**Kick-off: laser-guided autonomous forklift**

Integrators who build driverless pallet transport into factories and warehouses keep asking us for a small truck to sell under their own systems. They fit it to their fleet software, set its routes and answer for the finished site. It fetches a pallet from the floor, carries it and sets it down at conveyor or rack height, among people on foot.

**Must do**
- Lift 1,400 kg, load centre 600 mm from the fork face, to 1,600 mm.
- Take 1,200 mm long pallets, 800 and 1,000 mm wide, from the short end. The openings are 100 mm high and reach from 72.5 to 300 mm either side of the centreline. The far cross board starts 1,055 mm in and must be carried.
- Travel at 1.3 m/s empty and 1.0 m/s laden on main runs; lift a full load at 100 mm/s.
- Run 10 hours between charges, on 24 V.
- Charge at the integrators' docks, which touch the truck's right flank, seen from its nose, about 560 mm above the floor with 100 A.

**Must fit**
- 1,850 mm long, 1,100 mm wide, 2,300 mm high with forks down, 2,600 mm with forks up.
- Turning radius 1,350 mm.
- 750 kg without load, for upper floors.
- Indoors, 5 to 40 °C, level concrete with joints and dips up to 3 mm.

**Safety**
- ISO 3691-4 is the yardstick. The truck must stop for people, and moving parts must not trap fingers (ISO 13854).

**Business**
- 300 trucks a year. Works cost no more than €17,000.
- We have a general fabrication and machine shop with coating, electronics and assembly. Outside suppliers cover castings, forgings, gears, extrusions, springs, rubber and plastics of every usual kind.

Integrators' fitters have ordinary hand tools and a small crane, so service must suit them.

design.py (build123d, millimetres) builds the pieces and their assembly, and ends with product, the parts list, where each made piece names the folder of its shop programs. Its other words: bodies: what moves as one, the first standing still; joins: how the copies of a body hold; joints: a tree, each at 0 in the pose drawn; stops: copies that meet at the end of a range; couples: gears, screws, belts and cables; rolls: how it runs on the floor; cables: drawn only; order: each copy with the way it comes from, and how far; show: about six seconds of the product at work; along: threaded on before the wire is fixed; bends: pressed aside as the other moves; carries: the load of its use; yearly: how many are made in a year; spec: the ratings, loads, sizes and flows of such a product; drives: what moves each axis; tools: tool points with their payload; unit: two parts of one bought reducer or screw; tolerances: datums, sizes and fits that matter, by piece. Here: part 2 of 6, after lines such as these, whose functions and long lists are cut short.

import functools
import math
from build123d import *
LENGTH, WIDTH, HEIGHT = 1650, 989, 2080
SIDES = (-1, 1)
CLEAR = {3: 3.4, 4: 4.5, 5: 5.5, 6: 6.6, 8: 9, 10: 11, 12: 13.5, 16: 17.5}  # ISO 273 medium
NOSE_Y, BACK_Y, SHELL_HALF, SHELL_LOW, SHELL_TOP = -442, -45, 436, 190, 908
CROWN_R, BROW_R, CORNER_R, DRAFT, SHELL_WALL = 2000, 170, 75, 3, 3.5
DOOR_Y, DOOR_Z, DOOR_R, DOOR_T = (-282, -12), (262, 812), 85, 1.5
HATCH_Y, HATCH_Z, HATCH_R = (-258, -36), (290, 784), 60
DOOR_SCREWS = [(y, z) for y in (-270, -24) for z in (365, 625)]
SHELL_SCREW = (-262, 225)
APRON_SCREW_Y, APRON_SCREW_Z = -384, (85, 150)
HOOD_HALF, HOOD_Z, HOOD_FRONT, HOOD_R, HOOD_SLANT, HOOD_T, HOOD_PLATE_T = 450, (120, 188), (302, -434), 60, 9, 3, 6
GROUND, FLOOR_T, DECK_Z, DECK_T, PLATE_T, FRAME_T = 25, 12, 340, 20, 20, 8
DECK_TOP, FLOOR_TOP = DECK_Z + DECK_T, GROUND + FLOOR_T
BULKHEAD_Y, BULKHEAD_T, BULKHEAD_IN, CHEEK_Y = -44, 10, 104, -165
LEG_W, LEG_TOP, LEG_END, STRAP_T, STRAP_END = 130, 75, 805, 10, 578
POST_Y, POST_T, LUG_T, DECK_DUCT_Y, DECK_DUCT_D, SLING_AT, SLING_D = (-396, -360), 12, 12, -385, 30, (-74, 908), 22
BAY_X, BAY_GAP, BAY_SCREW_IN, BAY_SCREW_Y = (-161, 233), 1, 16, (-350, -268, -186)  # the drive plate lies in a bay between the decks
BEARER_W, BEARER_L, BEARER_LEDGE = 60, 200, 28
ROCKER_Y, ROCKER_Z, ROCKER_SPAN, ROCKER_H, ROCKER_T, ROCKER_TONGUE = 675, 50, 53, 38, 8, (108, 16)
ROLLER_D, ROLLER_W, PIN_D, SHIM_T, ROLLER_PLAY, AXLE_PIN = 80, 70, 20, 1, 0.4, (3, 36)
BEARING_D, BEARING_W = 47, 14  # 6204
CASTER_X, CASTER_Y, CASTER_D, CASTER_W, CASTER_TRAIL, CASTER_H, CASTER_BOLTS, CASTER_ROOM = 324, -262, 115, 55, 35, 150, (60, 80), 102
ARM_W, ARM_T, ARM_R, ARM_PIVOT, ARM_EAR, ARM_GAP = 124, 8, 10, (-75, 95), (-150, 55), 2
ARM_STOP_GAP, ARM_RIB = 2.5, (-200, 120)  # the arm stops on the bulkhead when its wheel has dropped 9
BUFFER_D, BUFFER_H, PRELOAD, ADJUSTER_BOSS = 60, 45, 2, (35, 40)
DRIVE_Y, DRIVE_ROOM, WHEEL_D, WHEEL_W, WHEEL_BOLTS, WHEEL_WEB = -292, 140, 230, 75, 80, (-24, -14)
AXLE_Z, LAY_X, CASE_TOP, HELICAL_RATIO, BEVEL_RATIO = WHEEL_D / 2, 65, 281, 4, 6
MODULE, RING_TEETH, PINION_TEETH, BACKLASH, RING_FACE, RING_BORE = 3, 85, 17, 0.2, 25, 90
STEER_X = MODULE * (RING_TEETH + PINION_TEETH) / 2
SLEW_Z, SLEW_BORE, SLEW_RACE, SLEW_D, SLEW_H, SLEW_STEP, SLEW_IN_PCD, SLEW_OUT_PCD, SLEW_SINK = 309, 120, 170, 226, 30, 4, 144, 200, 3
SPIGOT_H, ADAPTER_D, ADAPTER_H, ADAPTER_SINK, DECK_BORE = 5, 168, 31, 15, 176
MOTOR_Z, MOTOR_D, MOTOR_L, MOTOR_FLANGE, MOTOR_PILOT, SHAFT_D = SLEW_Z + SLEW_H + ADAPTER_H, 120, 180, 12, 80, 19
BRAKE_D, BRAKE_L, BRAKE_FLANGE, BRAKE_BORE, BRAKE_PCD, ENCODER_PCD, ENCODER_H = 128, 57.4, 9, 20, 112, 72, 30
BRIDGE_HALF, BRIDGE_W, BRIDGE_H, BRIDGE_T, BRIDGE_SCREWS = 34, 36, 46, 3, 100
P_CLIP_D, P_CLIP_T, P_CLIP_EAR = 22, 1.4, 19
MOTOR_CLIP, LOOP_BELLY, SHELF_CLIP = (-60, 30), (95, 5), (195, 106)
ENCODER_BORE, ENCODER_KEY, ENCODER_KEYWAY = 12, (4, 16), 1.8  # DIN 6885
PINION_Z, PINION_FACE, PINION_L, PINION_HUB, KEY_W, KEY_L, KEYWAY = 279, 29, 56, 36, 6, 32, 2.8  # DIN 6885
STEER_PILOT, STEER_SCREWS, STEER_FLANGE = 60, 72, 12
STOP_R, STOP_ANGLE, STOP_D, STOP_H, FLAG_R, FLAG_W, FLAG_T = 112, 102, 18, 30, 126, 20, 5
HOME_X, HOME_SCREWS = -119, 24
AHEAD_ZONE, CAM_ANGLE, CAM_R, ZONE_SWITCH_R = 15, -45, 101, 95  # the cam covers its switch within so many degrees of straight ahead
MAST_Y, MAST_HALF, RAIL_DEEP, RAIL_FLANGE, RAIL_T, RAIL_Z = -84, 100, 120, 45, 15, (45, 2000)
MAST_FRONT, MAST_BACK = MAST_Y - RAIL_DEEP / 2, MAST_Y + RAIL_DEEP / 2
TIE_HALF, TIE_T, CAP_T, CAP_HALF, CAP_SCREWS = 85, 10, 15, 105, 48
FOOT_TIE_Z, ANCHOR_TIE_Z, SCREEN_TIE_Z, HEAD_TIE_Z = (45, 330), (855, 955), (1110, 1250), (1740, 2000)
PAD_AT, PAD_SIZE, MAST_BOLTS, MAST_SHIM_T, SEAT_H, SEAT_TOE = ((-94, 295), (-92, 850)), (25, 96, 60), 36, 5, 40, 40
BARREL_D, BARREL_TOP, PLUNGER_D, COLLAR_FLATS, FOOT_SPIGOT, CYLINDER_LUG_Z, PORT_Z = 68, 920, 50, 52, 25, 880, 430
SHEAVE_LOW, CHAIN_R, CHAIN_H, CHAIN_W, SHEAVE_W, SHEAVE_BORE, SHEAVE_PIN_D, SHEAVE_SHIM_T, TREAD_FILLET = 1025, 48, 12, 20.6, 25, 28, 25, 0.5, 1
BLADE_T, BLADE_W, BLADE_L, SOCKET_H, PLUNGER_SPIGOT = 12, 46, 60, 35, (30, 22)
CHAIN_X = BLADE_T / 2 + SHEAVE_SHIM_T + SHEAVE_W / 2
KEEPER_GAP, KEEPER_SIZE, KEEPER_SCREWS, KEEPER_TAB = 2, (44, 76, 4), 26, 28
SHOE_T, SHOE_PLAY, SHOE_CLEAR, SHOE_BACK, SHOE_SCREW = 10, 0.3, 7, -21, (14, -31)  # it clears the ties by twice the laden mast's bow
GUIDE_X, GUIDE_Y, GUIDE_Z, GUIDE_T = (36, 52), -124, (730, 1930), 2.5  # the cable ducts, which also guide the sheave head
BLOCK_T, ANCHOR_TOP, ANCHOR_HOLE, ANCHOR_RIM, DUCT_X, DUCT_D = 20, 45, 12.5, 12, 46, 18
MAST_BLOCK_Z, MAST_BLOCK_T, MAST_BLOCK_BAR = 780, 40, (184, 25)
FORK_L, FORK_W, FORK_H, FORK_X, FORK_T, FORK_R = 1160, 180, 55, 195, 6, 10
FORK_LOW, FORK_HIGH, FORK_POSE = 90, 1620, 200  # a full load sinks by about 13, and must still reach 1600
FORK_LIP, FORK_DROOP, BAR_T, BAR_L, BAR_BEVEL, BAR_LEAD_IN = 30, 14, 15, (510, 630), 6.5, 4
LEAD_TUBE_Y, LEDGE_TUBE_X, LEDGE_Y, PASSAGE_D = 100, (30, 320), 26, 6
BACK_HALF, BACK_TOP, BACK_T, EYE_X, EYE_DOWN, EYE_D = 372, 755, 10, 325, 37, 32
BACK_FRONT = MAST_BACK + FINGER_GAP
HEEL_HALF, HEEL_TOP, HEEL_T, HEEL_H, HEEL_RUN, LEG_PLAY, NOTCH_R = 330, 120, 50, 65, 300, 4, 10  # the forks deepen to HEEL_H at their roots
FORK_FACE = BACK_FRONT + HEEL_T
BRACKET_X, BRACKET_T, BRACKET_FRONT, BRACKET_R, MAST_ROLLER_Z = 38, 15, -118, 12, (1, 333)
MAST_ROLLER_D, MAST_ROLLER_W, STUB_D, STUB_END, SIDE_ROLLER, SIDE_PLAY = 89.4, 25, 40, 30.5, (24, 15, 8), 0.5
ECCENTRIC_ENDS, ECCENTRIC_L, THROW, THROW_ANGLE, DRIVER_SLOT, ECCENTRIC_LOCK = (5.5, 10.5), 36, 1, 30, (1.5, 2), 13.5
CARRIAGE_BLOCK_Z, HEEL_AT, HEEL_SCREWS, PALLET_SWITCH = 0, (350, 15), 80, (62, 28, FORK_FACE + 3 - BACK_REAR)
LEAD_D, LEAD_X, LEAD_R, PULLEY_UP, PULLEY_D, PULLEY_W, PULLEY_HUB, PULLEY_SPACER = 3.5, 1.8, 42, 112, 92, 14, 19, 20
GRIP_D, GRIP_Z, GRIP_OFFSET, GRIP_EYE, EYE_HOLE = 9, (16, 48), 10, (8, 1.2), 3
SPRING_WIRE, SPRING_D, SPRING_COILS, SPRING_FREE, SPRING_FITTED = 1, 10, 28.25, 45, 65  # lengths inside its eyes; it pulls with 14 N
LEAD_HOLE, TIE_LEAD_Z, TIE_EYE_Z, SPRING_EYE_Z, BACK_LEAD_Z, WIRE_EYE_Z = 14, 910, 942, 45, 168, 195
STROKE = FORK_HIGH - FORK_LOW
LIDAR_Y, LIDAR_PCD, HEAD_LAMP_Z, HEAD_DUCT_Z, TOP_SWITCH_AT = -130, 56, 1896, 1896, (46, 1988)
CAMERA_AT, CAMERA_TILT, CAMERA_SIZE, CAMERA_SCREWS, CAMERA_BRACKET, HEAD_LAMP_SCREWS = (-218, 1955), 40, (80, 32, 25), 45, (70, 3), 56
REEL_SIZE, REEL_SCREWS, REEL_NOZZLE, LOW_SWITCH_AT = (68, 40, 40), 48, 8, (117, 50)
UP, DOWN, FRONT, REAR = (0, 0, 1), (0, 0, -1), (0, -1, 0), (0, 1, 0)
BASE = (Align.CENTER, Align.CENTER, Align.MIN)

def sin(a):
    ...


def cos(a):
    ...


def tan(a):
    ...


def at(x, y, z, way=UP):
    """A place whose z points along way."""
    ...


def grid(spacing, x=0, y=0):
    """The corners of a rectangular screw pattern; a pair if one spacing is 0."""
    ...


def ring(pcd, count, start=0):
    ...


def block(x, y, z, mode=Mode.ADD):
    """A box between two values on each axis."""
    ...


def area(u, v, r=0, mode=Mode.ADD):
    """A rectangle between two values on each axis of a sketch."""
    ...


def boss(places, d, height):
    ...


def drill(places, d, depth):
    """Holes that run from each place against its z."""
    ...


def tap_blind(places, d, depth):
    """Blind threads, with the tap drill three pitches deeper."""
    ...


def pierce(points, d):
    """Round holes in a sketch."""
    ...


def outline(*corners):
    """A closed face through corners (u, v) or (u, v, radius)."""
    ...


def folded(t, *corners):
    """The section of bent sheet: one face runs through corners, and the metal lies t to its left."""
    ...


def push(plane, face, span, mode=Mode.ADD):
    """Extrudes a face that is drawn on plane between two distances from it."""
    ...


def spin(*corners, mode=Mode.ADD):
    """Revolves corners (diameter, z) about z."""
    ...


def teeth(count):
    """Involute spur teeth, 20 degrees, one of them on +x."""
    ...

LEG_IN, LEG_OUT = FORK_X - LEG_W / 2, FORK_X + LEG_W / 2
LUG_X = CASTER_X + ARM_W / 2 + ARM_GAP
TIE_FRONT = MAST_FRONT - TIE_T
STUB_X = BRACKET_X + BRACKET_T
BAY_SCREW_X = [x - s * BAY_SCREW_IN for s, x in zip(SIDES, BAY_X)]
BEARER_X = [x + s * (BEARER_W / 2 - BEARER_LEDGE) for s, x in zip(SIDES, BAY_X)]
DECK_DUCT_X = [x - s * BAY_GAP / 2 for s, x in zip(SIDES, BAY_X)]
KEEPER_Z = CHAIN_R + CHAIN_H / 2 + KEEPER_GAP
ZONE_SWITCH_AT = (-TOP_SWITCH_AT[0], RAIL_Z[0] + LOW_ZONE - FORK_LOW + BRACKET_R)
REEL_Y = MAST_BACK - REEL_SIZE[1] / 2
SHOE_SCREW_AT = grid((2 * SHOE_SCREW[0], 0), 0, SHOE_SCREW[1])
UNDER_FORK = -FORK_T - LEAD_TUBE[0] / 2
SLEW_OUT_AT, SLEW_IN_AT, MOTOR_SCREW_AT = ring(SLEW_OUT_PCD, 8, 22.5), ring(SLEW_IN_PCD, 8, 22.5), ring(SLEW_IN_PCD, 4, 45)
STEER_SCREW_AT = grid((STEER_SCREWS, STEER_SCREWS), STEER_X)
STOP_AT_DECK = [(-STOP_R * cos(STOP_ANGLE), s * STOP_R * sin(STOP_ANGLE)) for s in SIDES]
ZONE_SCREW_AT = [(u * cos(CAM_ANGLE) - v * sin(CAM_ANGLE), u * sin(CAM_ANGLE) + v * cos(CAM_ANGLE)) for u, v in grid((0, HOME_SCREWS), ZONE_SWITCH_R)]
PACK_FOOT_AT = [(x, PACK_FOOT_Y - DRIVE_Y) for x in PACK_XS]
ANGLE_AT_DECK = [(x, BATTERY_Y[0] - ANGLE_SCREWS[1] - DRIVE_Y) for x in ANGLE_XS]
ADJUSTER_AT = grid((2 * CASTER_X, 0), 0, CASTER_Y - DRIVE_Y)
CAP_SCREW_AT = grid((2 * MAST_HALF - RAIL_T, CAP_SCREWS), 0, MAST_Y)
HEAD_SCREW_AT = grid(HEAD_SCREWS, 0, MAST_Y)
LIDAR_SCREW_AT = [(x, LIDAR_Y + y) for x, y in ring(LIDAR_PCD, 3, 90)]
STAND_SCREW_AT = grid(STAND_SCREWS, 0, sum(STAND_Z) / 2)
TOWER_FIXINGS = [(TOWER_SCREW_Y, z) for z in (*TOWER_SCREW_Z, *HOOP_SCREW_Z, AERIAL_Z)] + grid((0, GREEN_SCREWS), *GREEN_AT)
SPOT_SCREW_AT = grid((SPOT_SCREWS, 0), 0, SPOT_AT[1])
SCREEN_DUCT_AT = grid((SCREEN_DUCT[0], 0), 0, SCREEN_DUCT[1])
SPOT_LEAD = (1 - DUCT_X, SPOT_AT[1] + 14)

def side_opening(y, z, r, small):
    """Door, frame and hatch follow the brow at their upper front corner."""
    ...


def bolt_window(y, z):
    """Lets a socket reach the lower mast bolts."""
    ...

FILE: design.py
def deck_plate(span, drive=False):
    """The part of the deck between two values of x, in the bay or beside it; its origin lies on the steering axis."""
    inset = SHELL_WALL + FRAME_T
    back, front, cheek = BULKHEAD_Y - DRIVE_Y, NOSE_Y - DRIVE_Y + 8, CHEEK_Y - DRIVE_Y
    half = [SHELL_HALF - inset / cos(DRAFT) + (y + DRIVE_Y - BACK_Y) * tan(DRAFT) for y in (back, front + 50)]
    with BuildPart() as deck:
        with BuildSketch():
            add(outline((-half[0], back), (-half[1], front + 50, 50), (-120, front, 200), (120, front, 200), (half[1], front + 50, 50), (half[0], back)))
            pierce([(x, DECK_DUCT_Y - DRIVE_Y) for x in DECK_DUCT_X], DECK_DUCT_D)  # scanner and bumper leads
            area(span, (-WIDTH, cheek - BAY_GAP if drive else back), mode=Mode.INTERSECT)
            if drive:
                pierce([(0, 0)], DECK_BORE)
                pierce([(STEER_X, 0)], STEER_PILOT)
                pierce(SLEW_OUT_AT + [(x, y - DRIVE_Y) for x in BAY_SCREW_X for y in BAY_SCREW_Y], CLEAR[10])
                pierce(STEER_SCREW_AT, 6)
                pierce(STOP_AT_DECK, 10)
                pierce(grid((0, HOME_SCREWS), HOME_X) + ZONE_SCREW_AT, 4)
            else:
                area(BAY_X, (-WIDTH, cheek), mode=Mode.SUBTRACT)
                pierce(PACK_FOOT_AT, 10)
                pierce(ANGLE_AT_DECK, 8)
                pierce(ADJUSTER_AT, 20)
        extrude(amount=DECK_T)
    return deck.part


def make_drive_plate():
    """Screwed, not welded, so that its seats stay true and the whole drive lifts out with it."""
    with BuildPart() as plate:
        add(deck_plate((BAY_X[0] + BAY_GAP, BAY_X[1] - BAY_GAP), drive=True))
        drill([at(0, 0, 0, DOWN)], SLEW_D + 0.1, SLEW_SINK)  # centres the slewing ring
    return plate.part


def make_left_deck():
    return deck_plate((-WIDTH, -LEG_IN - PLATE_T))


def make_right_deck():
    return deck_plate((LEG_IN + PLATE_T, WIDTH))


def make_adjuster_boss():
    """Hangs under the deck, and gives the castor's adjusting screw or its arm's stop screw a full thread over all its travel."""
    d, high = ADJUSTER_BOSS
    with BuildPart() as nut:
        Cylinder(d / 2, high, align=BASE)
        drill([at(0, 0, high)], 16, high)
    return nut.part


def make_bearer():
    """Lies under a deck's edge, and carries the drive plate; drawn as the left one."""
    with BuildPart() as bearer:
        with BuildSketch():
            area((-BEARER_W / 2, BEARER_W / 2), (CHEEK_Y - BEARER_L, CHEEK_Y))
            pierce([(BAY_SCREW_X[0] - BEARER_X[0], y) for y in BAY_SCREW_Y], 10)
        extrude(amount=PLATE_T / 2, both=True)
    return bearer.part


def make_side_frame():
    with BuildPart() as frame:
        with BuildSketch(Plane.YZ):
            add(side_opening((DOOR_Y[0] - 6, 0.4), (HOOD_Z[1], DOOR_Z[1] + 4), DOOR_R + 6, 1))
            add(side_opening(HATCH_Y, (DECK_TOP + 10, HATCH_Z[1]), HATCH_R, 15), mode=Mode.SUBTRACT)
            pierce([*DOOR_SCREWS, SHELL_SCREW], 6)
            bolt_window(PAD_AT[0][0] - BACK_Y, PAD_AT[0][1])
        extrude(amount=FRAME_T / 2, both=True)
    return frame.part


def make_post():
    with BuildPart() as post:
        with BuildSketch(Plane.YZ):
            area(POST_Y, (FLOOR_TOP, DECK_Z))
            pierce([(APRON_SCREW_Y, z) for z in APRON_SCREW_Z], 6)
        extrude(amount=POST_T / 2, both=True)
    return post.part


def make_pivot_lug():
    with BuildPart() as lug:
        with BuildSketch(Plane.YZ):
            area((ARM_PIVOT[0] - 40, BULKHEAD_Y), (FLOOR_TOP, HOOD_Z[1] - HOOD_PLATE_T))
            pierce([ARM_PIVOT], PIN_D)
        extrude(amount=LUG_T / 2, both=True)
    return lug.part


# ---------------------------------------------------------------- load rollers and casters
AXLE_L = ROLLER_W + ROLLER_PLAY + 2 * (SHIM_T + ROCKER_T)
# The outer rings turn and are pressed in; the axle stands still and slides through the inner ones, g6, and into the rockers, f7
AXLE_SEAT, AXLE_END, AXLE_EYE, AXLE_SHOULDER = PIN_D - 0.014, 15.975, 16, AXLE_L / 2 - ROCKER_T
TIGHT = 0.04  # ground seats that are pressed into reamed holes
AXLE_DROP = ROCKER_Z - ROLLER_D / 2
ARM_PIN_L = LUG_X + LUG_T - (LEG_OUT - PLATE_T)
ARM_SEAT = ARM_PIN_L - LUG_T + 5
CLIP = {20: (19, 1.2, 1.3), 25: (23.9, 1.2, 1.3), 40: (37.5, 1.75, 1.85)}  # DIN 471: groove, ring thickness, groove width
CLIP_LUGS = {20: (4, 2.6, 2, 4, 3.6), 25: (4.4, 3, 2, 4, 4.2), 40: (6, 4.4, 2.5, 5, 5.6)}  # lug height, ring width, plier hole, lug width, gap


def make_rocker():
    with BuildPart() as rocker:
        with BuildSketch(Plane.YZ):
            with Locations((0, -AXLE_DROP)):
                SlotCenterToCenter(2 * ROCKER_SPAN, ROCKER_H)
            Circle(22)
            area((-ROCKER_TONGUE[0], -ROCKER_SPAN), (-ROCKER_TONGUE[1] / 2, ROCKER_TONGUE[1] / 2), 3)  # stops between the leg's straps
            pierce(grid((2 * ROCKER_SPAN, 0), 0, -AXLE_DROP), AXLE_EYE)
            pierce([(0, 0)], PIN_D)
        extrude(amount=ROCKER_T / 2, both=True)
        drill([at(0, s * ROCKER_SPAN, ROCKER_H / 2 - AXLE_DROP) for s in SIDES], AXLE_PIN[0], ROCKER_H)
    return rocker.part


def grooved(d, length, grooves=(), chamfer=1):
    """Corners of a pin from z = 0, with grooves (diameter, from, to)."""
    return [(0, 0), (d - 2 * chamfer, 0), (d, chamfer), *[p for g, a, b in grooves for p in ((d, a), (g, a), (g, b), (d, b))], (d, length - chamfer), (d - 2 * chamfer, length), (0, length)]


def make_roller_axle():
    with BuildPart() as axle:
        half = [(AXLE_SEAT, AXLE_SHOULDER - 0.5), (AXLE_SEAT - 1, AXLE_SHOULDER), (AXLE_END, AXLE_SHOULDER), (AXLE_END, AXLE_L / 2 - 1), (AXLE_END - 2, AXLE_L / 2), (0, AXLE_L / 2)]
        spin(*[(d, -z) for d, z in half[::-1]], *half)
        drill([at(0, AXLE_EYE / 2, s * (AXLE_L - ROCKER_T) / 2, REAR) for s in SIDES], AXLE_PIN[0], AXLE_EYE)
    return axle.part


def make_rocker_pin():
    with BuildPart() as pin:
        spin(*grooved(PIN_D - 0.06, LEG_W, [(18, PLATE_T / 2 - 4.5, PLATE_T / 2 + 4.5)]))  # the set screw bears in the groove
    return pin.part


def make_arm_pin():
    """Its outer end is pressed into the pivot lug."""
    (groove, _, slot), length = CLIP[PIN_D], ARM_PIN_L + 11
    corners = grooved(PIN_D - 0.06, length, [(groove, z, z + slot) for z in (4, length - 4 - slot)])
    seat = [(d + (0.06 + TIGHT) * (d > groove), z) for d, z in corners if z > ARM_SEAT]
    with BuildPart() as pin:
        spin(*[c for c in corners if c[1] < ARM_SEAT], (PIN_D - 0.06, ARM_SEAT), (PIN_D + TIGHT, ARM_SEAT + 0.4), *seat)
    return pin.part


def make_load_roller():
    half, seat = ROLLER_W / 2, BEARING_D - 0.012  # M7
    with BuildPart() as hub:
        spin((seat, -half), (60, -half), (60, half), (seat, half), (seat, half - BEARING_W), (41, half - BEARING_W), (41, BEARING_W - half), (seat, BEARING_W - half))
    return hub.part


def make_tyre(d, bore, width, r):
    with BuildPart() as tyre:
        spin((bore, -width / 2), (d, -width / 2, r), (d, width / 2, r), (bore, width / 2))
    return tyre.part


def make_caster_arm():
    half, top, front, rear = ARM_W / 2, CASTER_H + ARM_T, CASTER_Y - 54, BULKHEAD_Y - ARM_STOP_GAP
    with BuildPart() as arm:
        push(Plane.XZ, folded(ARM_T, (half, ARM_EAR[1]), (half, top, ARM_R + ARM_T), (-half, top, ARM_R + ARM_T), (-half, ARM_EAR[1])), (-rear, -front))
        push(Plane.YZ, outline(ARM_EAR, (*ARM_RIB, 20), (front, ARM_RIB[1]), (front, ARM_EAR[1])), (-half, half), Mode.SUBTRACT)  # the wheel swivels under the sides
        drill([at(half, *ARM_PIVOT, (1, 0, 0))], PIN_D + 3, ARM_W)
        drill([at(*p, top) for p in grid(CASTER_BOLTS, 0, CASTER_Y)], CLEAR[8], ARM_T)
        drill([at(0, CASTER_Y, top)], 10, ARM_T)
    return arm.part


def make_arm_bush():
    with BuildPart() as bush:
        spin((PIN_D, -ARM_T), (PIN_D + 3, -ARM_T), (PIN_D + 3, 0), (30, 0), (30, ARM_GAP - 0.5), (PIN_D, ARM_GAP - 0.5))
    return bush.part


def make_caster_plate():
    with BuildPart() as plate:
        with BuildSketch(Plane.XY.offset(CASTER_H - 8)):
            RectangleRounded(CASTER_BOLTS[0] + 22, CASTER_BOLTS[1] + 22, 8)
            pierce(grid(CASTER_BOLTS), CLEAR[8])
        extrude(amount=8)
        boss([at(0, 0, CASTER_H - 8, DOWN)], 76, 9)
    return plate.part


def make_caster_fork():
    axle, top = CASTER_D / 2, CASTER_H - 17.1
    with BuildPart() as fork:
        boss([at(0, 0, top, DOWN)], 84, 10)
        leg = outline((-24, top - 4), (CASTER_TRAIL - 14, axle - 16, 10), (CASTER_TRAIL + 18, axle - 16, 10), (24, top - 4))
        for s in SIDES:
            push(Plane.YZ, leg, sorted((s * (CASTER_W / 2 + 0.5), s * (CASTER_W / 2 + 6.5))))
        boss([at(-CASTER_W / 2 - 10, CASTER_TRAIL, axle, (1, 0, 0))], 15, CASTER_W + 20)
    return fork.part


def make_buffer():
    with BuildPart() as buffer:
        spin((0, -ARM_T + 1), (10, -ARM_T + 1), (10, 0), (BUFFER_D, 0), (BUFFER_D, BUFFER_H), (0, BUFFER_H))
    return buffer.part


ADJUSTER_Z, ADJUSTER_L = CASTER_H + ARM_T + BUFFER_H - PRELOAD, 144


def make_adjuster():
    with BuildPart() as screw:
        spin((0, 0), (BUFFER_D, 0), (BUFFER_D, 6), (16, 12), (16, ADJUSTER_L), (0, ADJUSTER_L))
        with BuildSketch(Plane.XY.offset(6)):
            RegularPolygon(12, 6, major_radius=False)
        extrude(amount=16)
    return screw.part


# ---------------------------------------------------------------- drive and steering; z from the floor
AXLE = at(0, 0, AXLE_Z, (1, 0, 0))
HELICAL_Z, INPUT_TOP, MOTOR_SHAFT_Z, INPUT_SCREW_Z = (242, 256), 362, 325, 300
CROWN_X, CROWN_D = (47, 53), 144
MOTOR_TOP = MOTOR_Z + MOTOR_L
HELICAL_D = 2 * LAY_X / (1 + HELICAL_RATIO)
BRAKE_SCREW_AT, ENCODER_SCREW_AT, BRIDGE_SCREW_AT = ring(BRAKE_PCD, 3), grid((ENCODER_PCD, 0)), grid((0, BRIDGE_SCREWS))
BRAKE_BACK_AT = ENCODER_SCREW_AT + BRIDGE_SCREW_AT


def make_gear_case():
    """Bought vertical gearbox: a helical stage under the lid, a bevel stage beside the wheel."""
    with BuildPart() as case:
        boss([AXLE * Pos(0, 0, 41)], CROWN_D + 20, 50)
        chamfer(case.edges().group_by(Axis.X)[-1], 8)
        boss([AXLE * Pos(0, 0, WHEEL_WEB[1] + 13)], 104, 44)
        block((41, 91), (-42, 42), (AXLE_Z + 40, WHEEL_D + 6))
        boss([at(0, 0, WHEEL_D + 5)], ADAPTER_D, CASE_TOP - WHEEL_D - 5)
        boss([at(LAY_X, 0, WHEEL_D + 5)], HELICAL_D * HELICAL_RATIO + 12, 27)
        boss([at(0, 0, CASE_TOP)], RING_BORE - 0.05, 10)
        boss([at(0, 0, CASE_TOP)], 60, 55)
        boss([at(91, 0, z, (1, 0, 0)) for z in (60, 205)], 16, 5)  # drain and filler plugs
        drill([AXLE * Pos(0, 0, 80)], 45.1, 90)
        drill([AXLE * Pos(0, 0, 82)], CROWN_D + 8, 37)
        drill([at(LAY_X, 0, HELICAL_Z[1] + 2)], HELICAL_D * HELICAL_RATIO + 3, 18)
        drill([at(LAY_X, 0, HELICAL_Z[0])], 20.1, 60)
        drill([at(0, 0, INPUT_TOP)], 32.1, INPUT_TOP - HELICAL_Z[0] + 2)
        drill([at(*p, CASE_TOP) for p in SLEW_IN_AT], 10, 19)
    return case.part


def make_gear_input():
    with BuildPart() as shaft:
        spin((0, HELICAL_Z[0]), (HELICAL_D - 0.5, HELICAL_Z[0]), (HELICAL_D - 0.5, HELICAL_Z[1] + 3), (32, HELICAL_Z[1] + 3), (32, INPUT_TOP), (SHAFT_D, INPUT_TOP), (SHAFT_D, MOTOR_SHAFT_Z), (0, MOTOR_SHAFT_Z))
        with Locations(at(0, 0, HELICAL_Z[0], DOWN)):
            CounterBoreHole(CLEAR[6] / 2, 6, INPUT_SCREW_Z - HELICAL_Z[0])
        block((0, SHAFT_D / 2 + KEYWAY), (-KEY_W / 2, KEY_W / 2), (MOTOR_SHAFT_Z, INPUT_TOP), Mode.SUBTRACT)
    return shaft.part


def make_gear_layshaft():
    pinion, z = 2 * (LAY_X - CROWN_X[1]) - 1, AXLE_Z + CROWN_D / 2
    with BuildPart() as shaft:
        wheel = HELICAL_D * HELICAL_RATIO - 0.5
        spin((0, z - 20), (pinion - 4, z - 20), (pinion, z - 3), (20, z - 3), (20, HELICAL_Z[0]), (wheel, HELICAL_Z[0]), (wheel, HELICAL_Z[1]), (0, HELICAL_Z[1]))
    return shaft.part


def make_gear_output():
    """Along z, which is the truck's x."""
    with BuildPart() as shaft:
        spin((0, WHEEL_WEB[0]), (44.95, WHEEL_WEB[0]), (44.95, WHEEL_WEB[1]), (102, WHEEL_WEB[1]), (102, WHEEL_WEB[1] + 12), (45, WHEEL_WEB[1] + 12), (45, CROWN_X[0]),
             (CROWN_D, CROWN_X[0]), (CROWN_D, CROWN_X[1]), (CROWN_D - 40, CROWN_X[1] + 1), (45, CROWN_X[1] + 1), (45, 78), (0, 78))
        drill([at(*p, WHEEL_WEB[1], DOWN) for p in ring(WHEEL_BOLTS, 5)], 10, 12)
    return shaft.part


def make_wheel_rim():
    half = WHEEL_W / 2
    with BuildPart() as rim:
        spin((45, WHEEL_WEB[0]), (150, WHEEL_WEB[0], 5), (160, -half), (180, -half), (180, half), (164, half), (160, WHEEL_WEB[1], 8), (45, WHEEL_WEB[1]))
        drill([at(*p, WHEEL_WEB[1]) for p in ring(WHEEL_BOLTS, 5)], CLEAR[10], 10)
    return rim.part


RING_H = SLEW_Z - CASE_TOP


def make_ring_gear():
    with BuildPart() as gear:
        extrude(teeth(RING_TEETH), RING_FACE, dir=UP)
        spin((0, RING_FACE), (SLEW_RACE - 4, RING_FACE), (SLEW_RACE - 4, RING_H), (SLEW_BORE - 0.05, RING_H), (SLEW_BORE - 0.05, RING_H + SPIGOT_H - 1), (SLEW_BORE - 2.05, RING_H + SPIGOT_H), (0, RING_H + SPIGOT_H))
        spin((0, 0), (RING_BORE + 2, 0), (RING_BORE, 1), (RING_BORE, RING_H + SPIGOT_H), (0, RING_H + SPIGOT_H), mode=Mode.SUBTRACT)
        drill([at(*p, RING_H) for p in SLEW_IN_AT], CLEAR[10], RING_H)
    return gear.part


def make_slewing_inner():
    with BuildPart() as inner:
        spin((SLEW_BORE, 0), (SLEW_RACE - 0.1, 0), (SLEW_RACE - 0.1, SLEW_H), (SLEW_BORE, SLEW_H))
        drill([at(*p, SLEW_H) for p in SLEW_IN_AT], CLEAR[10], SLEW_H)
    return inner.part


def make_slewing_outer():
    with BuildPart() as outer:
        spin((SLEW_RACE, 0), (SLEW_D, 0), (SLEW_D, SLEW_H - 0.5), (SLEW_D - 1, SLEW_H), (SLEW_RACE, SLEW_H))
        drill([at(*p, SLEW_H) for p in SLEW_OUT_AT], 10, SLEW_H)
    return outer.part


def make_motor_adapter():
    with BuildPart() as adapter:
        spin((MOTOR_PILOT, -SPIGOT_H), (SLEW_BORE - 2.05, -SPIGOT_H), (SLEW_BORE - 0.05, 1 - SPIGOT_H), (SLEW_BORE - 0.05, 0), (ADAPTER_D - 1, 0), (ADAPTER_D, 0.5),
             (ADAPTER_D, ADAPTER_H - 0.5), (ADAPTER_D - 1, ADAPTER_H), (MOTOR_PILOT + 2, ADAPTER_H), (MOTOR_PILOT, ADAPTER_H - 1))
        with Locations(*[at(*p, ADAPTER_H) for p in SLEW_IN_AT]):
            CounterBoreHole(CLEAR[10] / 2, 9, ADAPTER_SINK)
        tap_blind([at(*p, ADAPTER_H) for p in MOTOR_SCREW_AT], 8, 16)
    return adapter.part


def make_motor_stator():
    with BuildPart() as stator:
        spin((20.1, -4), (MOTOR_PILOT - 0.05, -4), (MOTOR_PILOT - 0.05, 0), (ADAPTER_D, 0), (ADAPTER_D, MOTOR_FLANGE), (MOTOR_D, MOTOR_FLANGE), (MOTOR_D, MOTOR_L - 16), (BRAKE_D, MOTOR_L - 16),
             (BRAKE_D, MOTOR_L), (20.1, MOTOR_L), (20.1, MOTOR_L - 24), (67, MOTOR_L - 24), (67, 24), (20.1, 24))
        with PolarLocations(MOTOR_D / 2, 24, 7.5):
            with Locations((0, 0, MOTOR_L / 2)):
                Box(10, 7, MOTOR_L - 60, mode=Mode.SUBTRACT)  # cooling ribs
        block((-28, 28), (-MOTOR_D / 2 + 8, -MOTOR_D / 2 - 24), (MOTOR_L - 80, MOTOR_L - 24))  # terminal box
        drill([at(*p, MOTOR_FLANGE) for p in MOTOR_SCREW_AT], CLEAR[8], MOTOR_FLANGE)
        drill([at(*p, MOTOR_L) for p in BRAKE_SCREW_AT], 6, 14)
    return stator.part


def key_place(z):
    return Pos(SHAFT_D / 2 + KEYWAY - 0.3 - KEY_W, 0, z) * Rot(0, 90, 0)


def keyseat(z):
    add(key_place(z) * make_key(), mode=Mode.SUBTRACT)


@functools.cache
def make_key(wide=KEY_W, long=KEY_L):
    with BuildPart() as key:
        with BuildSketch():
            SlotOverall(long, wide)
        extrude(amount=wide)
    return key.part


MOTOR_KEY_Z, STEER_KEY_Z = MOTOR_SHAFT_Z + 19, PINION_Z + 23
ENCODER_KEY_AT = Rot(0, 0, 90) * Pos(ENCODER_BORE / 2 + ENCODER_KEYWAY - 0.3 - ENCODER_KEY[0], 0, MOTOR_L + BRAKE_L + ENCODER_H / 2) * Rot(0, 90, 0)
DISC_T, AIR_GAP = 9, 0.3  # the brake, drawn released


def make_motor_rotor():
    low, hub, top = MOTOR_SHAFT_Z - MOTOR_Z, MOTOR_L + BRAKE_FLANGE, MOTOR_L + BRAKE_L + ENCODER_H + 10
    with BuildPart() as rotor:
        spin((0, low), (SHAFT_D - 2, low), (SHAFT_D, low + 1), (SHAFT_D, -6), (20, -6), (20, 34), (66, 34), (66, MOTOR_L - 34), (BRAKE_BORE, MOTOR_L - 34),
             (BRAKE_BORE, hub + 22), (ENCODER_BORE, hub + 22), (ENCODER_BORE, top), (0, top))
        keyseat(MOTOR_KEY_Z - MOTOR_Z)
        add(ENCODER_KEY_AT * make_key(*ENCODER_KEY), mode=Mode.SUBTRACT)
        drill([at(0, 0, low, DOWN)], 6, 18)
        block((0, BRAKE_BORE / 2 + KEYWAY - 0.3), (-KEY_W / 2, KEY_W / 2), (hub + 2, hub + 20))  # the brake's key
    return rotor.part


def make_brake_body():
    """Magnet and springs over the disc, and under it the steel flange that the disc rubs on."""
    with BuildPart() as body:
        spin((38, 0), (BRAKE_D, 0), (BRAKE_D, BRAKE_FLANGE), (38, BRAKE_FLANGE))
        boss([at(*p, BRAKE_FLANGE) for p in BRAKE_SCREW_AT], 10, 10)
        spin((38, BRAKE_FLANGE + DISC_T + AIR_GAP), (BRAKE_D, BRAKE_FLANGE + DISC_T + AIR_GAP), (BRAKE_D, BRAKE_L, 2), (38, BRAKE_L))
        drill([at(*p, BRAKE_L) for p in BRAKE_SCREW_AT], 6.4, BRAKE_L)
        drill([at(*p, BRAKE_L) for p in BRAKE_BACK_AT], 4, 10)
    return body.part


def make_brake_disc():
    with BuildPart() as disc:
        spin((BRAKE_BORE, AIR_GAP / 2), (98, AIR_GAP / 2), (98, AIR_GAP / 2 + DISC_T), (34, AIR_GAP / 2 + DISC_T), (34, 20), (BRAKE_BORE, 20))
        block((0, BRAKE_BORE / 2 + KEYWAY), (-KEY_W / 2, KEY_W / 2), (0, 20), Mode.SUBTRACT)
    return disc.part


def make_cable_bridge():
    """Covers the motor's turning shaft end; its tongue holds the leads so that they pass over the steering axis."""
    foot, r, (x, y) = BRIDGE_SCREWS / 2 + 8, 2 * BRIDGE_T, MOTOR_CLIP
    with BuildPart() as bridge:
        inner, top, tongue = BRIDGE_HALF - BRIDGE_T, BRIDGE_H - BRIDGE_T, BRIDGE_HALF - r - BRIDGE_T
        push(Plane.YZ, folded(BRIDGE_T, (-foot, 0), (-inner, 0, r), (-inner, top, BRIDGE_T), (inner, top, BRIDGE_T), (inner, 0, r), (foot, 0)), (-BRIDGE_W / 2, BRIDGE_W / 2))
        push(Plane.XY, outline((0, -tongue), (0, tongue), (x - 9, tongue, 5), (x - 9, -tongue, 5)), (top, BRIDGE_H))
        drill([at(*p, BRIDGE_T) for p in BRIDGE_SCREW_AT], CLEAR[4], BRIDGE_T)
        drill([at(x, y - P_CLIP_EAR, BRIDGE_H)], 5, BRIDGE_T)
    return bridge.part


def make_encoder_body():
    with BuildPart() as body:
        spin((20.1, 0), (58, 0), (58, ENCODER_H, 3), (20.1, ENCODER_H))
        with BuildSketch():
            SlotCenterToCenter(ENCODER_PCD, 12)
            pierce([(0, 0)], 30)
            pierce(ENCODER_SCREW_AT, CLEAR[4])
        extrude(amount=2)
    return body.part


def make_encoder_hub():
    top = ENCODER_H + 9
    with BuildPart() as hub:
        spin((ENCODER_BORE, 2), (20, 2), (20, ENCODER_H + 1), (26, ENCODER_H + 1), (26, top), (ENCODER_BORE, top))
        drill([at(13, 0, ENCODER_H + 5, (1, 0, 0))], 4, 8)
        block((-ENCODER_KEY[0] / 2, ENCODER_KEY[0] / 2), (0, ENCODER_BORE / 2 + ENCODER_KEYWAY), (0, top), Mode.SUBTRACT)
    return hub.part


def make_steering_flag():
    with BuildPart() as flag:
        with BuildSketch():
            Circle(ADAPTER_D / 2)
            add(outline((0, 0), (-100, 135), (-100, -135)), mode=Mode.INTERSECT)
            area((-FLAG_R, -MOTOR_D / 2), (-FLAG_W / 2, FLAG_W / 2), 4)
            pierce([(0, 0)], MOTOR_D + 2)
            pierce([p for p in MOTOR_SCREW_AT if p[0] < 0], CLEAR[8])
        extrude(amount=FLAG_T)
    return flag.part


def wedge(first, last):
    """A sector's two sides, at those angles from +x."""
    return outline((0, 0), *[(ADAPTER_D * 2 * cos(a), ADAPTER_D * 2 * sin(a)) for a in (first, last)])


def make_steering_cam():
    """Its lobe covers the steering zone switch only while the wheel points ahead."""
    end = AHEAD_ZONE - CAM_ANGLE
    with BuildPart() as cam:
        with BuildSketch():
            Circle(CAM_R)
            add(wedge(CAM_ANGLE - AHEAD_ZONE, CAM_ANGLE + AHEAD_ZONE), mode=Mode.INTERSECT)
            Circle(ADAPTER_D / 2)
            add(wedge(-end, end), mode=Mode.INTERSECT)
            pierce([(0, 0)], MOTOR_D + 2)
            pierce([p for p in MOTOR_SCREW_AT if p[0] > 0], CLEAR[8])
        extrude(amount=FLAG_T)
    return cam.part


def make_pinion():
    with BuildPart() as pinion:
        extrude(teeth(PINION_TEETH), PINION_FACE, dir=UP)
        spin((0, PINION_FACE), (PINION_HUB, PINION_FACE), (PINION_HUB, PINION_L - 1), (PINION_HUB - 2, PINION_L), (0, PINION_L))
        spin((0, 0), (SHAFT_D, 0), (SHAFT_D, PINION_L - 0.5), (SHAFT_D + 1, PINION_L), (0, PINION_L), mode=Mode.SUBTRACT)
        block((0, SHAFT_D / 2 + KEYWAY), (-KEY_W / 2, KEY_W / 2), (0, PINION_L), Mode.SUBTRACT)
    return pinion.part


def make_steering_case():
    with BuildPart() as case:
        with BuildSketch():
            RectangleRounded(STEER_SCREWS + 16, STEER_SCREWS + 16, 8)
            pierce(grid((STEER_SCREWS, STEER_SCREWS)), CLEAR[6])
        extrude(amount=STEER_FLANGE)
        spin((0, -8), (STEER_PILOT - 2, -8), (STEER_PILOT - 0.05, -7), (STEER_PILOT - 0.05, 0), (76, 0), (76, 86, 3), (0, 86))
        with BuildSketch(Plane.XY.offset(86)):
            RectangleRounded(60, 60, 8)
        extrude(amount=92)
        boss([at(0, 0, 178)], 54, 24)  # encoder cap
        block((-12, 12), (30, 44), (140, 172))  # plugs
        drill([at(0, 0, -8, DOWN)], 25.1, 50)
    return case.part


def make_steering_output():
    top = PINION_Z + PINION_L
    with BuildPart() as shaft:
        spin((0, PINION_Z + 1), (SHAFT_D - 1, PINION_Z + 1), (SHAFT_D, PINION_Z + 1.5), (SHAFT_D, top), (25, top), (25, DECK_TOP + 41), (0, DECK_TOP + 41))
        keyseat(STEER_KEY_Z)
        drill([at(0, 0, PINION_Z + 1, DOWN)], 6, 16)
    return shaft.part


# ---------------------------------------------------------------- mast
def make_rail(side):
    """Channel about the mast's own middle."""
    out, web, tip = side * MAST_HALF, side * (MAST_HALF - RAIL_T), side * (MAST_HALF - RAIL_FLANGE)
    with BuildPart() as rail:
        with BuildSketch(Plane.XY.offset(RAIL_Z[0])):
            area((tip, out), (-RAIL_DEEP / 2, RAIL_DEEP / 2))
            area((0, web), (RAIL_T - RAIL_DEEP / 2, RAIL_DEEP / 2 - RAIL_T), mode=Mode.SUBTRACT)
        extrude(amount=RAIL_Z[1] - RAIL_Z[0])
        drill([at(out, y - MAST_Y, z, (side, 0, 0)) for y, z in TOWER_FIXINGS], 6, RAIL_T)
        tap_blind([at(x, y - MAST_Y, RAIL_Z[1]) for x, y in CAP_SCREW_AT if x * side > 0], 8, 18)
    return rail.part


def make_left_rail():
    return make_rail(-1)


def make_right_rail():
    return make_rail(1)


def make_mast_foot():
    with BuildPart() as foot:
        with BuildSketch():
            area((-MAST_HALF, MAST_HALF), (TIE_FRONT - MAST_Y, RAIL_DEEP / 2), 2)
            pierce([(0, 0)], FOOT_SPIGOT + 0.5)
        extrude(amount=RAIL_Z[0] - GROUND)
    return foot.part


def make_tie(span, holes):
    with BuildPart() as tie:
        with BuildSketch(Plane.XZ):
            area((-TIE_HALF, TIE_HALF), span)
            for points, d in holes:
                pierce(points, d)
        extrude(amount=TIE_T)
    return tie.part


def make_foot_tie():
    return make_tie(FOOT_TIE_Z, [([ZONE_SWITCH_AT], 12)])


def make_anchor_tie():
    return make_tie(ANCHOR_TIE_Z, [([(0, CYLINDER_LUG_Z)], CLEAR[10]), ([(0, TIE_LEAD_Z)], LEAD_HOLE), ([(0, TIE_EYE_Z)], 5)])


def make_screen_tie():
    return make_tie(SCREEN_TIE_Z, [(STAND_SCREW_AT, 6), (SCREEN_DUCT_AT, DUCT_D + 4)])


def make_head_tie():
    return make_tie(HEAD_TIE_Z, [(SPOT_SCREW_AT, 6), (grid((HEAD_LAMP_SCREWS, 0), 0, HEAD_LAMP_Z), 4),
                                 (grid((2 * DUCT_X, 0), 0, HEAD_DUCT_Z), DUCT_D + 4), ([TOP_SWITCH_AT], 12), ([SPOT_LEAD], DUCT_D)])


def make_cable_duct():
    """Shuts the leads into the mast's front corner; the sheave head's shoe runs on its inner side."""
    half = (GUIDE_Z[1] - GUIDE_Z[0]) / 2
    with BuildPart() as duct:
        push(Plane.XY, folded(GUIDE_T, (GUIDE_X[1], GUIDE_Y), (GUIDE_X[0], GUIDE_Y, 2 * GUIDE_T), (GUIDE_X[0], MAST_FRONT)), (-half, half))
    return duct.part


def make_mast_pad():
    with BuildPart() as pad:
        Box(*PAD_SIZE)
        drill([at(PAD_SIZE[0] / 2, s * MAST_BOLTS / 2, 0, (1, 0, 0)) for s in SIDES], 16, PAD_SIZE[0])
    return pad.part


def make_mast_shim():
    """Made up in thickness to the gap that welding leaves between pad and cheek."""
    with BuildPart() as shim:
        with BuildSketch(Plane.YZ):
            RectangleRounded(*PAD_SIZE[1:], 3)
            pierce(grid((MAST_BOLTS, 0)), CLEAR[16])
        extrude(amount=MAST_SHIM_T / 2, both=True)
    return shim.part


def make_mast_block():
    """A bar across the fronts of both rails, with a tongue for the chain anchors; its origin lies between these."""
    (long, deep), rail, tongue = MAST_BLOCK_BAR, CHAIN_R - RAIL_DEEP / 2, GUIDE_X[0] - 4
    half = [(long / 2, rail - deep, 5), (long / 2, rail), (tongue, rail, 4), (tongue, ANCHOR_RIM, 5)]
    with BuildPart() as anchor:
        with BuildSketch():
            add(outline(*half, *[(-u, *rest) for u, *rest in half[::-1]]))
            pierce([(0, CHAIN_R)], BARREL_D + 8)
            pierce(grid((2 * CHAIN_X, 0)), ANCHOR_HOLE)
        extrude(amount=MAST_BLOCK_T)
    return anchor.part

def make_carriage_block():
    """Its origin lies between the two chain anchors."""
    with BuildPart() as anchor:
        with BuildSketch():
            area((-BRACKET_X, BRACKET_X), (-ANCHOR_RIM, BACK_FRONT - MAST_Y - CHAIN_R))
            pierce(grid((2 * CHAIN_X, 0)), ANCHOR_HOLE)
        extrude(amount=BLOCK_T)
    return anchor.part


def make_mast_cap():
    with BuildPart() as cap:
        with BuildSketch():
            area((-CAP_HALF, CAP_HALF), (TIE_FRONT, MAST_BACK), 5)
            pierce(HEAD_SCREW_AT, 5)
            pierce(LIDAR_SCREW_AT, 4)
            pierce([(0, LIDAR_Y)], DUCT_D)
        extrude(amount=CAP_T)
        with Locations(*[at(*p, CAP_T) for p in CAP_SCREW_AT]):
            CounterSinkHole(CLEAR[8] / 2, 9, counter_sink_angle=90)
        with Locations(*[at(*p, CAP_T) for p in grid((REEL_SCREWS, 0), 0, REEL_Y)]):
            CounterSinkHole(CLEAR[4] / 2, 4.5, counter_sink_angle=90)
    return cap.part


PLUNGER_TOP = SHEAVE_LOW - BLADE_L - SOCKET_H
PLUNGER_LOW = RAIL_Z[0] + 15


def make_barrel():
    gland = BARREL_TOP - 60
    with BuildPart() as barrel:
        spin((0, RAIL_Z[0] - 10), (FOOT_SPIGOT - 2, RAIL_Z[0] - 10), (FOOT_SPIGOT, RAIL_Z[0] - 9), (FOOT_SPIGOT, RAIL_Z[0]), (BARREL_D, RAIL_Z[0]), (BARREL_D, BARREL_TOP - 2), (BARREL_D - 4, BARREL_TOP),
             (PLUNGER_D + 0.1, BARREL_TOP), (PLUNGER_D + 0.1, gland), (56, gland), (56, PLUNGER_LOW), (0, PLUNGER_LOW))
        block((-8, 8), (-RAIL_DEEP / 2, -30), (CYLINDER_LUG_Z - 15, CYLINDER_LUG_Z + 15))
        drill([at(0, -RAIL_DEEP / 2, CYLINDER_LUG_Z, FRONT)], 10, 20)
        boss([at(0, -30, PORT_Z, FRONT)], 26, 34)  # G3/8 port with its burst valve
        drill([at(0, -64, PORT_Z, FRONT)], 8, 38)
    return barrel.part


def make_plunger():
    """Its collar guides it and stops it at the gland; four flats on the collar let the oil pass between the port and its foot."""
    d, h = PLUNGER_SPIGOT
    collar = BARREL_TOP - 60 - STROKE / 2
    with BuildPart() as plunger:
        spin((0, PLUNGER_LOW), (PLUNGER_D, PLUNGER_LOW), (PLUNGER_D, collar - 30), (55.9, collar - 30), (55.9, collar), (PLUNGER_D, collar), (PLUNGER_D, PLUNGER_TOP),
             (d - 0.05, PLUNGER_TOP), (d - 0.05, PLUNGER_TOP + h - 1), (d - 2, PLUNGER_TOP + h), (0, PLUNGER_TOP + h))
        with BuildSketch(Plane.XY.offset(PLUNGER_LOW)):
            Circle(BARREL_D / 2)
            Rectangle(COLLAR_FLATS, COLLAR_FLATS, mode=Mode.SUBTRACT)
        extrude(amount=collar - PLUNGER_LOW, mode=Mode.SUBTRACT)
    return plunger.part


def make_head_socket():
    d, h = PLUNGER_SPIGOT
    with BuildPart() as socket:
        spin((d + 1, 0), (PLUNGER_D + 3, 0), (PLUNGER_D + 4, 0.5), (PLUNGER_D + 4, SOCKET_H - 0.5), (PLUNGER_D + 3, SOCKET_H), (0, SOCKET_H), (0, h + 1), (d, h + 1), (d, 0.5))
        drill([at(0, -PLUNGER_D / 2 - 2, h / 2, FRONT)], 8, 14)
    return socket.part


def make_head_blade():
    with BuildPart() as blade:
        with BuildSketch(Plane.YZ):
            area((-BLADE_W / 2, BLADE_W / 2), (-BLADE_L, KEEPER_Z))
            pierce([(0, 0)], SHEAVE_PIN_D)
        extrude(amount=BLADE_T / 2, both=True)
        tap_blind([at(*p, KEEPER_Z) for p in grid((0, KEEPER_SCREWS))], 6, 16)
    return blade.part


def make_chain_keeper():
    """Lies closer over the chains than the sheaves' flanges are high, so a slack chain stays in its groove; its tab carries the lead pulley."""
    t, x, axle = KEEPER_SIZE[2], PULLEY_W / 2 + PULLEY_SPACER + KEEPER_SIZE[2], PULLEY_UP - KEEPER_Z
    with BuildPart() as keeper:
        with BuildSketch():
            RectangleRounded(*KEEPER_SIZE[:2], 4)
        extrude(amount=t)
        push(Plane.XZ, folded(t, (0, 0), (x, 0, 2 * t), (x, axle + KEEPER_TAB / 2)), (-KEEPER_TAB / 2, KEEPER_TAB / 2))
        fillet(keeper.edges().filter_by(Axis.X).group_by(Axis.Z)[-1], 8)
        drill([at(*p, t) for p in grid((0, KEEPER_SCREWS))], CLEAR[6], t)
        drill([at(*p, t) for p in SHOE_SCREW_AT], 5, t)
        drill([at(x, 0, axle, (1, 0, 0))], 6, t)
    return keeper.part


def make_guide_shoe():
    """Runs between the cable ducts: the head neither leans nor turns, and the carriage passes it."""
    x, front, back, slot = GUIDE_X[0] - SHOE_PLAY, SHOE_CLEAR - RAIL_DEEP / 2, GUIDE_Y - MAST_Y, SHOE_T / 2 + 1
    half = [(slot, 5 - LEAD_R, 4), (slot, front + 3, 2), (22, front + 3, 4), (26, front, 2), (x, front, 2), (x, back, 4), (KEEPER_SIZE[0] / 2 + 4, SHOE_BACK, 4)]  # notched for the fork leads and the sounder
    with BuildPart() as shoe:
        with BuildSketch():
            add(outline(*half, *[(-u, *rest) for u, *rest in half[::-1]]))
            pierce(SHOE_SCREW_AT, CLEAR[5])
        extrude(amount=SHOE_T)
    return shoe.part


def make_lead_pulley():
    half, tread = PULLEY_W / 2 - 0.5, 2 * LEAD_R - LEAD_D
    side = [(tread, 4), (PULLEY_D, 5), (PULLEY_D, half), (PULLEY_HUB + 0.1, half)]
    with BuildPart() as wheel:
        spin(*[(d, -z) for d, z in side[::-1]], *side)
    return wheel.part


def make_lead_grip():
    """A wire-mesh stocking round both leads; its origin is the middle of its offset eye."""
    ring_d, wire = GRIP_EYE
    strand = Vector(0, GRIP_D / 2 - 0.5 - GRIP_OFFSET, GRIP_Z[0] + 2 - ring_d / 2)
    with BuildPart() as grip:
        with Locations(Plane((0, 0, 0), x_dir=DOWN, z_dir=REAR).location):
            Torus(ring_d / 2, wire / 2)
        boss([at(0, 0, ring_d / 2, strand)], wire - 0.2, strand.length)
        boss([at(0, -GRIP_OFFSET, GRIP_Z[0])], GRIP_D, GRIP_Z[1] - GRIP_Z[0])
        drill([at(0, -GRIP_OFFSET, GRIP_Z[1])], 4 * LEAD_X, GRIP_Z[1])
    return grip.part


def make_lead_spring():
    """Drawn as fitted; z = 0 is the inside of its lower eye, and the upper eye stands across it."""
    r = (SPRING_D - SPRING_WIRE) / 2
    middle = r - SPRING_WIRE / 2
    neck = middle + r + SPRING_WIRE
    body = SPRING_FITTED - 2 * neck
    with BuildPart() as spring:
        with BuildLine() as line:
            coil = Helix(body / SPRING_COILS, body, r, center=(0, 0, neck))
            for end, side, way, z in ((0, Vector(r, 0, 0), Vector(DOWN), middle), (1, Vector(0, r, 0), Vector(UP), SPRING_FITTED - middle)):
                centre = Vector(0, 0, z)
                Spline(coil @ end, centre + side, tangents=[(coil % end) * way.Z, way])
                ThreePointArc(centre + side, centre + way * r, centre - side * cos(60) - way * r * sin(60))
        wire = line.wire()
        with BuildSketch(Plane(wire @ 0, z_dir=wire % 0)):
            Circle(SPRING_WIRE / 2)
        sweep(path=wire)
    return spring.part


SHEAVE_CLIP_X = BLADE_T / 2 + SHEAVE_W + 2 * SHEAVE_SHIM_T + 0.2
SHEAVE_PIN_HALF = BRACKET_X - 2.8
JOURNAL_D, SEAT_D = SHEAVE_PIN_D - 0.03, SHEAVE_PIN_D + 0.03  # f7 under the bushes


def make_sheave_pin():
    groove, _, slot = CLIP[SHEAVE_PIN_D]
    half = [(SEAT_D, BLADE_T / 2 - 1), (JOURNAL_D, BLADE_T / 2 - 0.5), (JOURNAL_D, SHEAVE_CLIP_X), (groove, SHEAVE_CLIP_X), (groove, SHEAVE_CLIP_X + slot), (JOURNAL_D, SHEAVE_CLIP_X + slot),
            (JOURNAL_D, SHEAVE_PIN_HALF - 0.5), (JOURNAL_D - 1, SHEAVE_PIN_HALF), (0, SHEAVE_PIN_HALF)]
    with BuildPart() as pin:
        spin(*[(d, -z) for d, z in half[::-1]], *half)
    return pin.part


def make_sheave_blank():
    half, tread, rim = SHEAVE_W / 2 - 0.1, 2 * CHAIN_R - CHAIN_H, 2 * CHAIN_R
    side = [(tread, CHAIN_W / 2), (rim, CHAIN_W / 2), (rim, half), (SHEAVE_BORE + 1, half), (SHEAVE_BORE, half - 0.5)]
    with BuildPart() as blank:
        spin(*[(d, -z) for d, z in side[::-1]], *side)
    return blank.part


def make_sheave():
    """Its tread is hardened for the chain's plates. Its bore is H7, as ISO 3547 asks: the wrapped bush is sold oversize, and brings the press."""
    with BuildPart() as sheave:
        add(make_sheave_blank())
        fillet([e for e in sheave.edges().filter_by(GeomType.CIRCLE) if math.isclose(e.radius, CHAIN_R - CHAIN_H / 2)], TREAD_FILLET)
    return sheave.part


def make_chain_anchor():
    # the comb that takes the chain's plates is drawn as one slot
    with BuildPart() as anchor:
        spin((0, -MAST_BLOCK_T - 16), (12, -MAST_BLOCK_T - 16), (12, 18), (22, 22), (22, ANCHOR_TOP + 6, 3), (0, ANCHOR_TOP + 6))
        block((-6.2, 6.2), (-12, 12), (ANCHOR_TOP - 14, ANCHOR_TOP + 6), Mode.SUBTRACT)
        boss([at(-9, 0, ANCHOR_TOP - 3, (1, 0, 0))], 5, 18)
    return anchor.part


# ---------------------------------------------------------------- carriage and forks
BRACKET_Z = (RAIL_Z[0] - FORK_LOW, RAIL_Z[1] - FORK_HIGH)
SIDE_ROLLER_AT = MAST_HALF - RAIL_T - SIDE_PLAY - SIDE_ROLLER[0] / 2 - STUB_X
STUB_SHOULDER, POCKET_FLOOR = 1.5, SIDE_ROLLER_AT - SIDE_ROLLER[0] / 2 - 1
ECCENTRIC = Plane((THROW * cos(THROW_ANGLE), 0, SIDE_ROLLER_AT + THROW * sin(THROW_ANGLE)), x_dir=(-cos(THROW_ANGLE), 0, -sin(THROW_ANGLE)), z_dir=REAR).location
POCKET_W, STUB_BORE = SIDE_ROLLER[1] + 0.4, STUB_D + 0.05
FORK_SOLE, BAR_TOP = [(FORK_FACE, -HEEL_H), (FORK_FACE + HEEL_RUN, -FORK_H)], -FORK_R - FORK_T
BAR_SOLE = [*FORK_SOLE, (BAR_L[0], -FORK_H), (BAR_L[1], BAR_TOP - 15)]


def heel_outline(low):
    return outline((-HEEL_HALF, low), (HEEL_HALF, low), (HEEL_HALF, HEEL_TOP, NOTCH_R), (-HEEL_HALF, HEEL_TOP, NOTCH_R))


def make_heel_plate():
    """One beam that takes both forks' moments to the roller brackets; lowered, it straddles the legs."""
    with BuildPart() as heel:
        with BuildSketch(Plane.XZ.offset(-BACK_FRONT)):
            add(heel_outline(-HEEL_H))
            for s in SIDES:
                area((s * (LEG_IN - LEG_PLAY), s * (LEG_OUT + LEG_PLAY)), (-2 * HEEL_H, -FORK_T), NOTCH_R, Mode.SUBTRACT)
        extrude(amount=-HEEL_T)
        tap_blind([at(0, BACK_FRONT, SPRING_EYE_Z, FRONT)], 5, 12)
        drill([at(s * HEEL_HALF, LEDGE_Y, UNDER_FORK, (s, 0, 0)) for s in SIDES], PASSAGE_D, HEEL_HALF - FORK_X)  # for the tip sensors' leads
    return heel.part


def make_carriage_plate():
    """Stands round the heel plate, flush in front, and is closed wherever it passes the top of the body; the carriage alone is slung by its two eyes."""
    with BuildPart() as plate:
        with BuildSketch(Plane.XZ):
            area((-BACK_HALF, BACK_HALF), (-HEEL_H, BACK_TOP), 6)
            pierce(grid((2 * EYE_X, 0), 0, BACK_TOP - EYE_DOWN), EYE_D)
            add(heel_outline(-2 * HEEL_H), mode=Mode.SUBTRACT)
            pierce([(0, WIRE_EYE_Z), *grid((2 * HEEL_AT[0], HEEL_SCREWS), 0, HEEL_AT[1])], 5)
            pierce([(0, BACK_LEAD_Z)], LEAD_HOLE)
        extrude(amount=BACK_T)
    return plate.part


def make_roller_bracket():
    with BuildPart() as bracket:
        with BuildSketch(Plane.YZ):
            add(outline((BRACKET_FRONT, BRACKET_Z[0], BRACKET_R), (BACK_FRONT, BRACKET_Z[0]), (BACK_FRONT, BRACKET_Z[1]), (BRACKET_FRONT, BRACKET_Z[1], 5)))
            pierce([(MAST_Y, z) for z in MAST_ROLLER_Z], STUB_BORE)
        extrude(amount=BRACKET_T / 2, both=True)
    return bracket.part


def make_stub_blank():
    groove, _, slot = CLIP[STUB_D]
    clip = STUB_SHOULDER + MAST_ROLLER_W + 0.1
    with BuildPart() as blank:
        spin((0, 4 - BRACKET_T), (STUB_D - 2, 4 - BRACKET_T), (STUB_D, 5 - BRACKET_T), (STUB_D, 0), (STUB_D + 10, 0), (STUB_D + 10, STUB_SHOULDER), (STUB_D, STUB_SHOULDER), (STUB_D, clip),
             (groove, clip), (groove, clip + slot), (STUB_D, clip + slot), (STUB_D, STUB_END - 0.5), (STUB_D - 1, STUB_END), (0, STUB_END))
    return blank.part


def roller_pocket():
    with BuildSketch() as pocket:
        RectangleRounded(SIDE_ROLLER[0] + 9, POCKET_W, 3.5)
    return pocket.face()
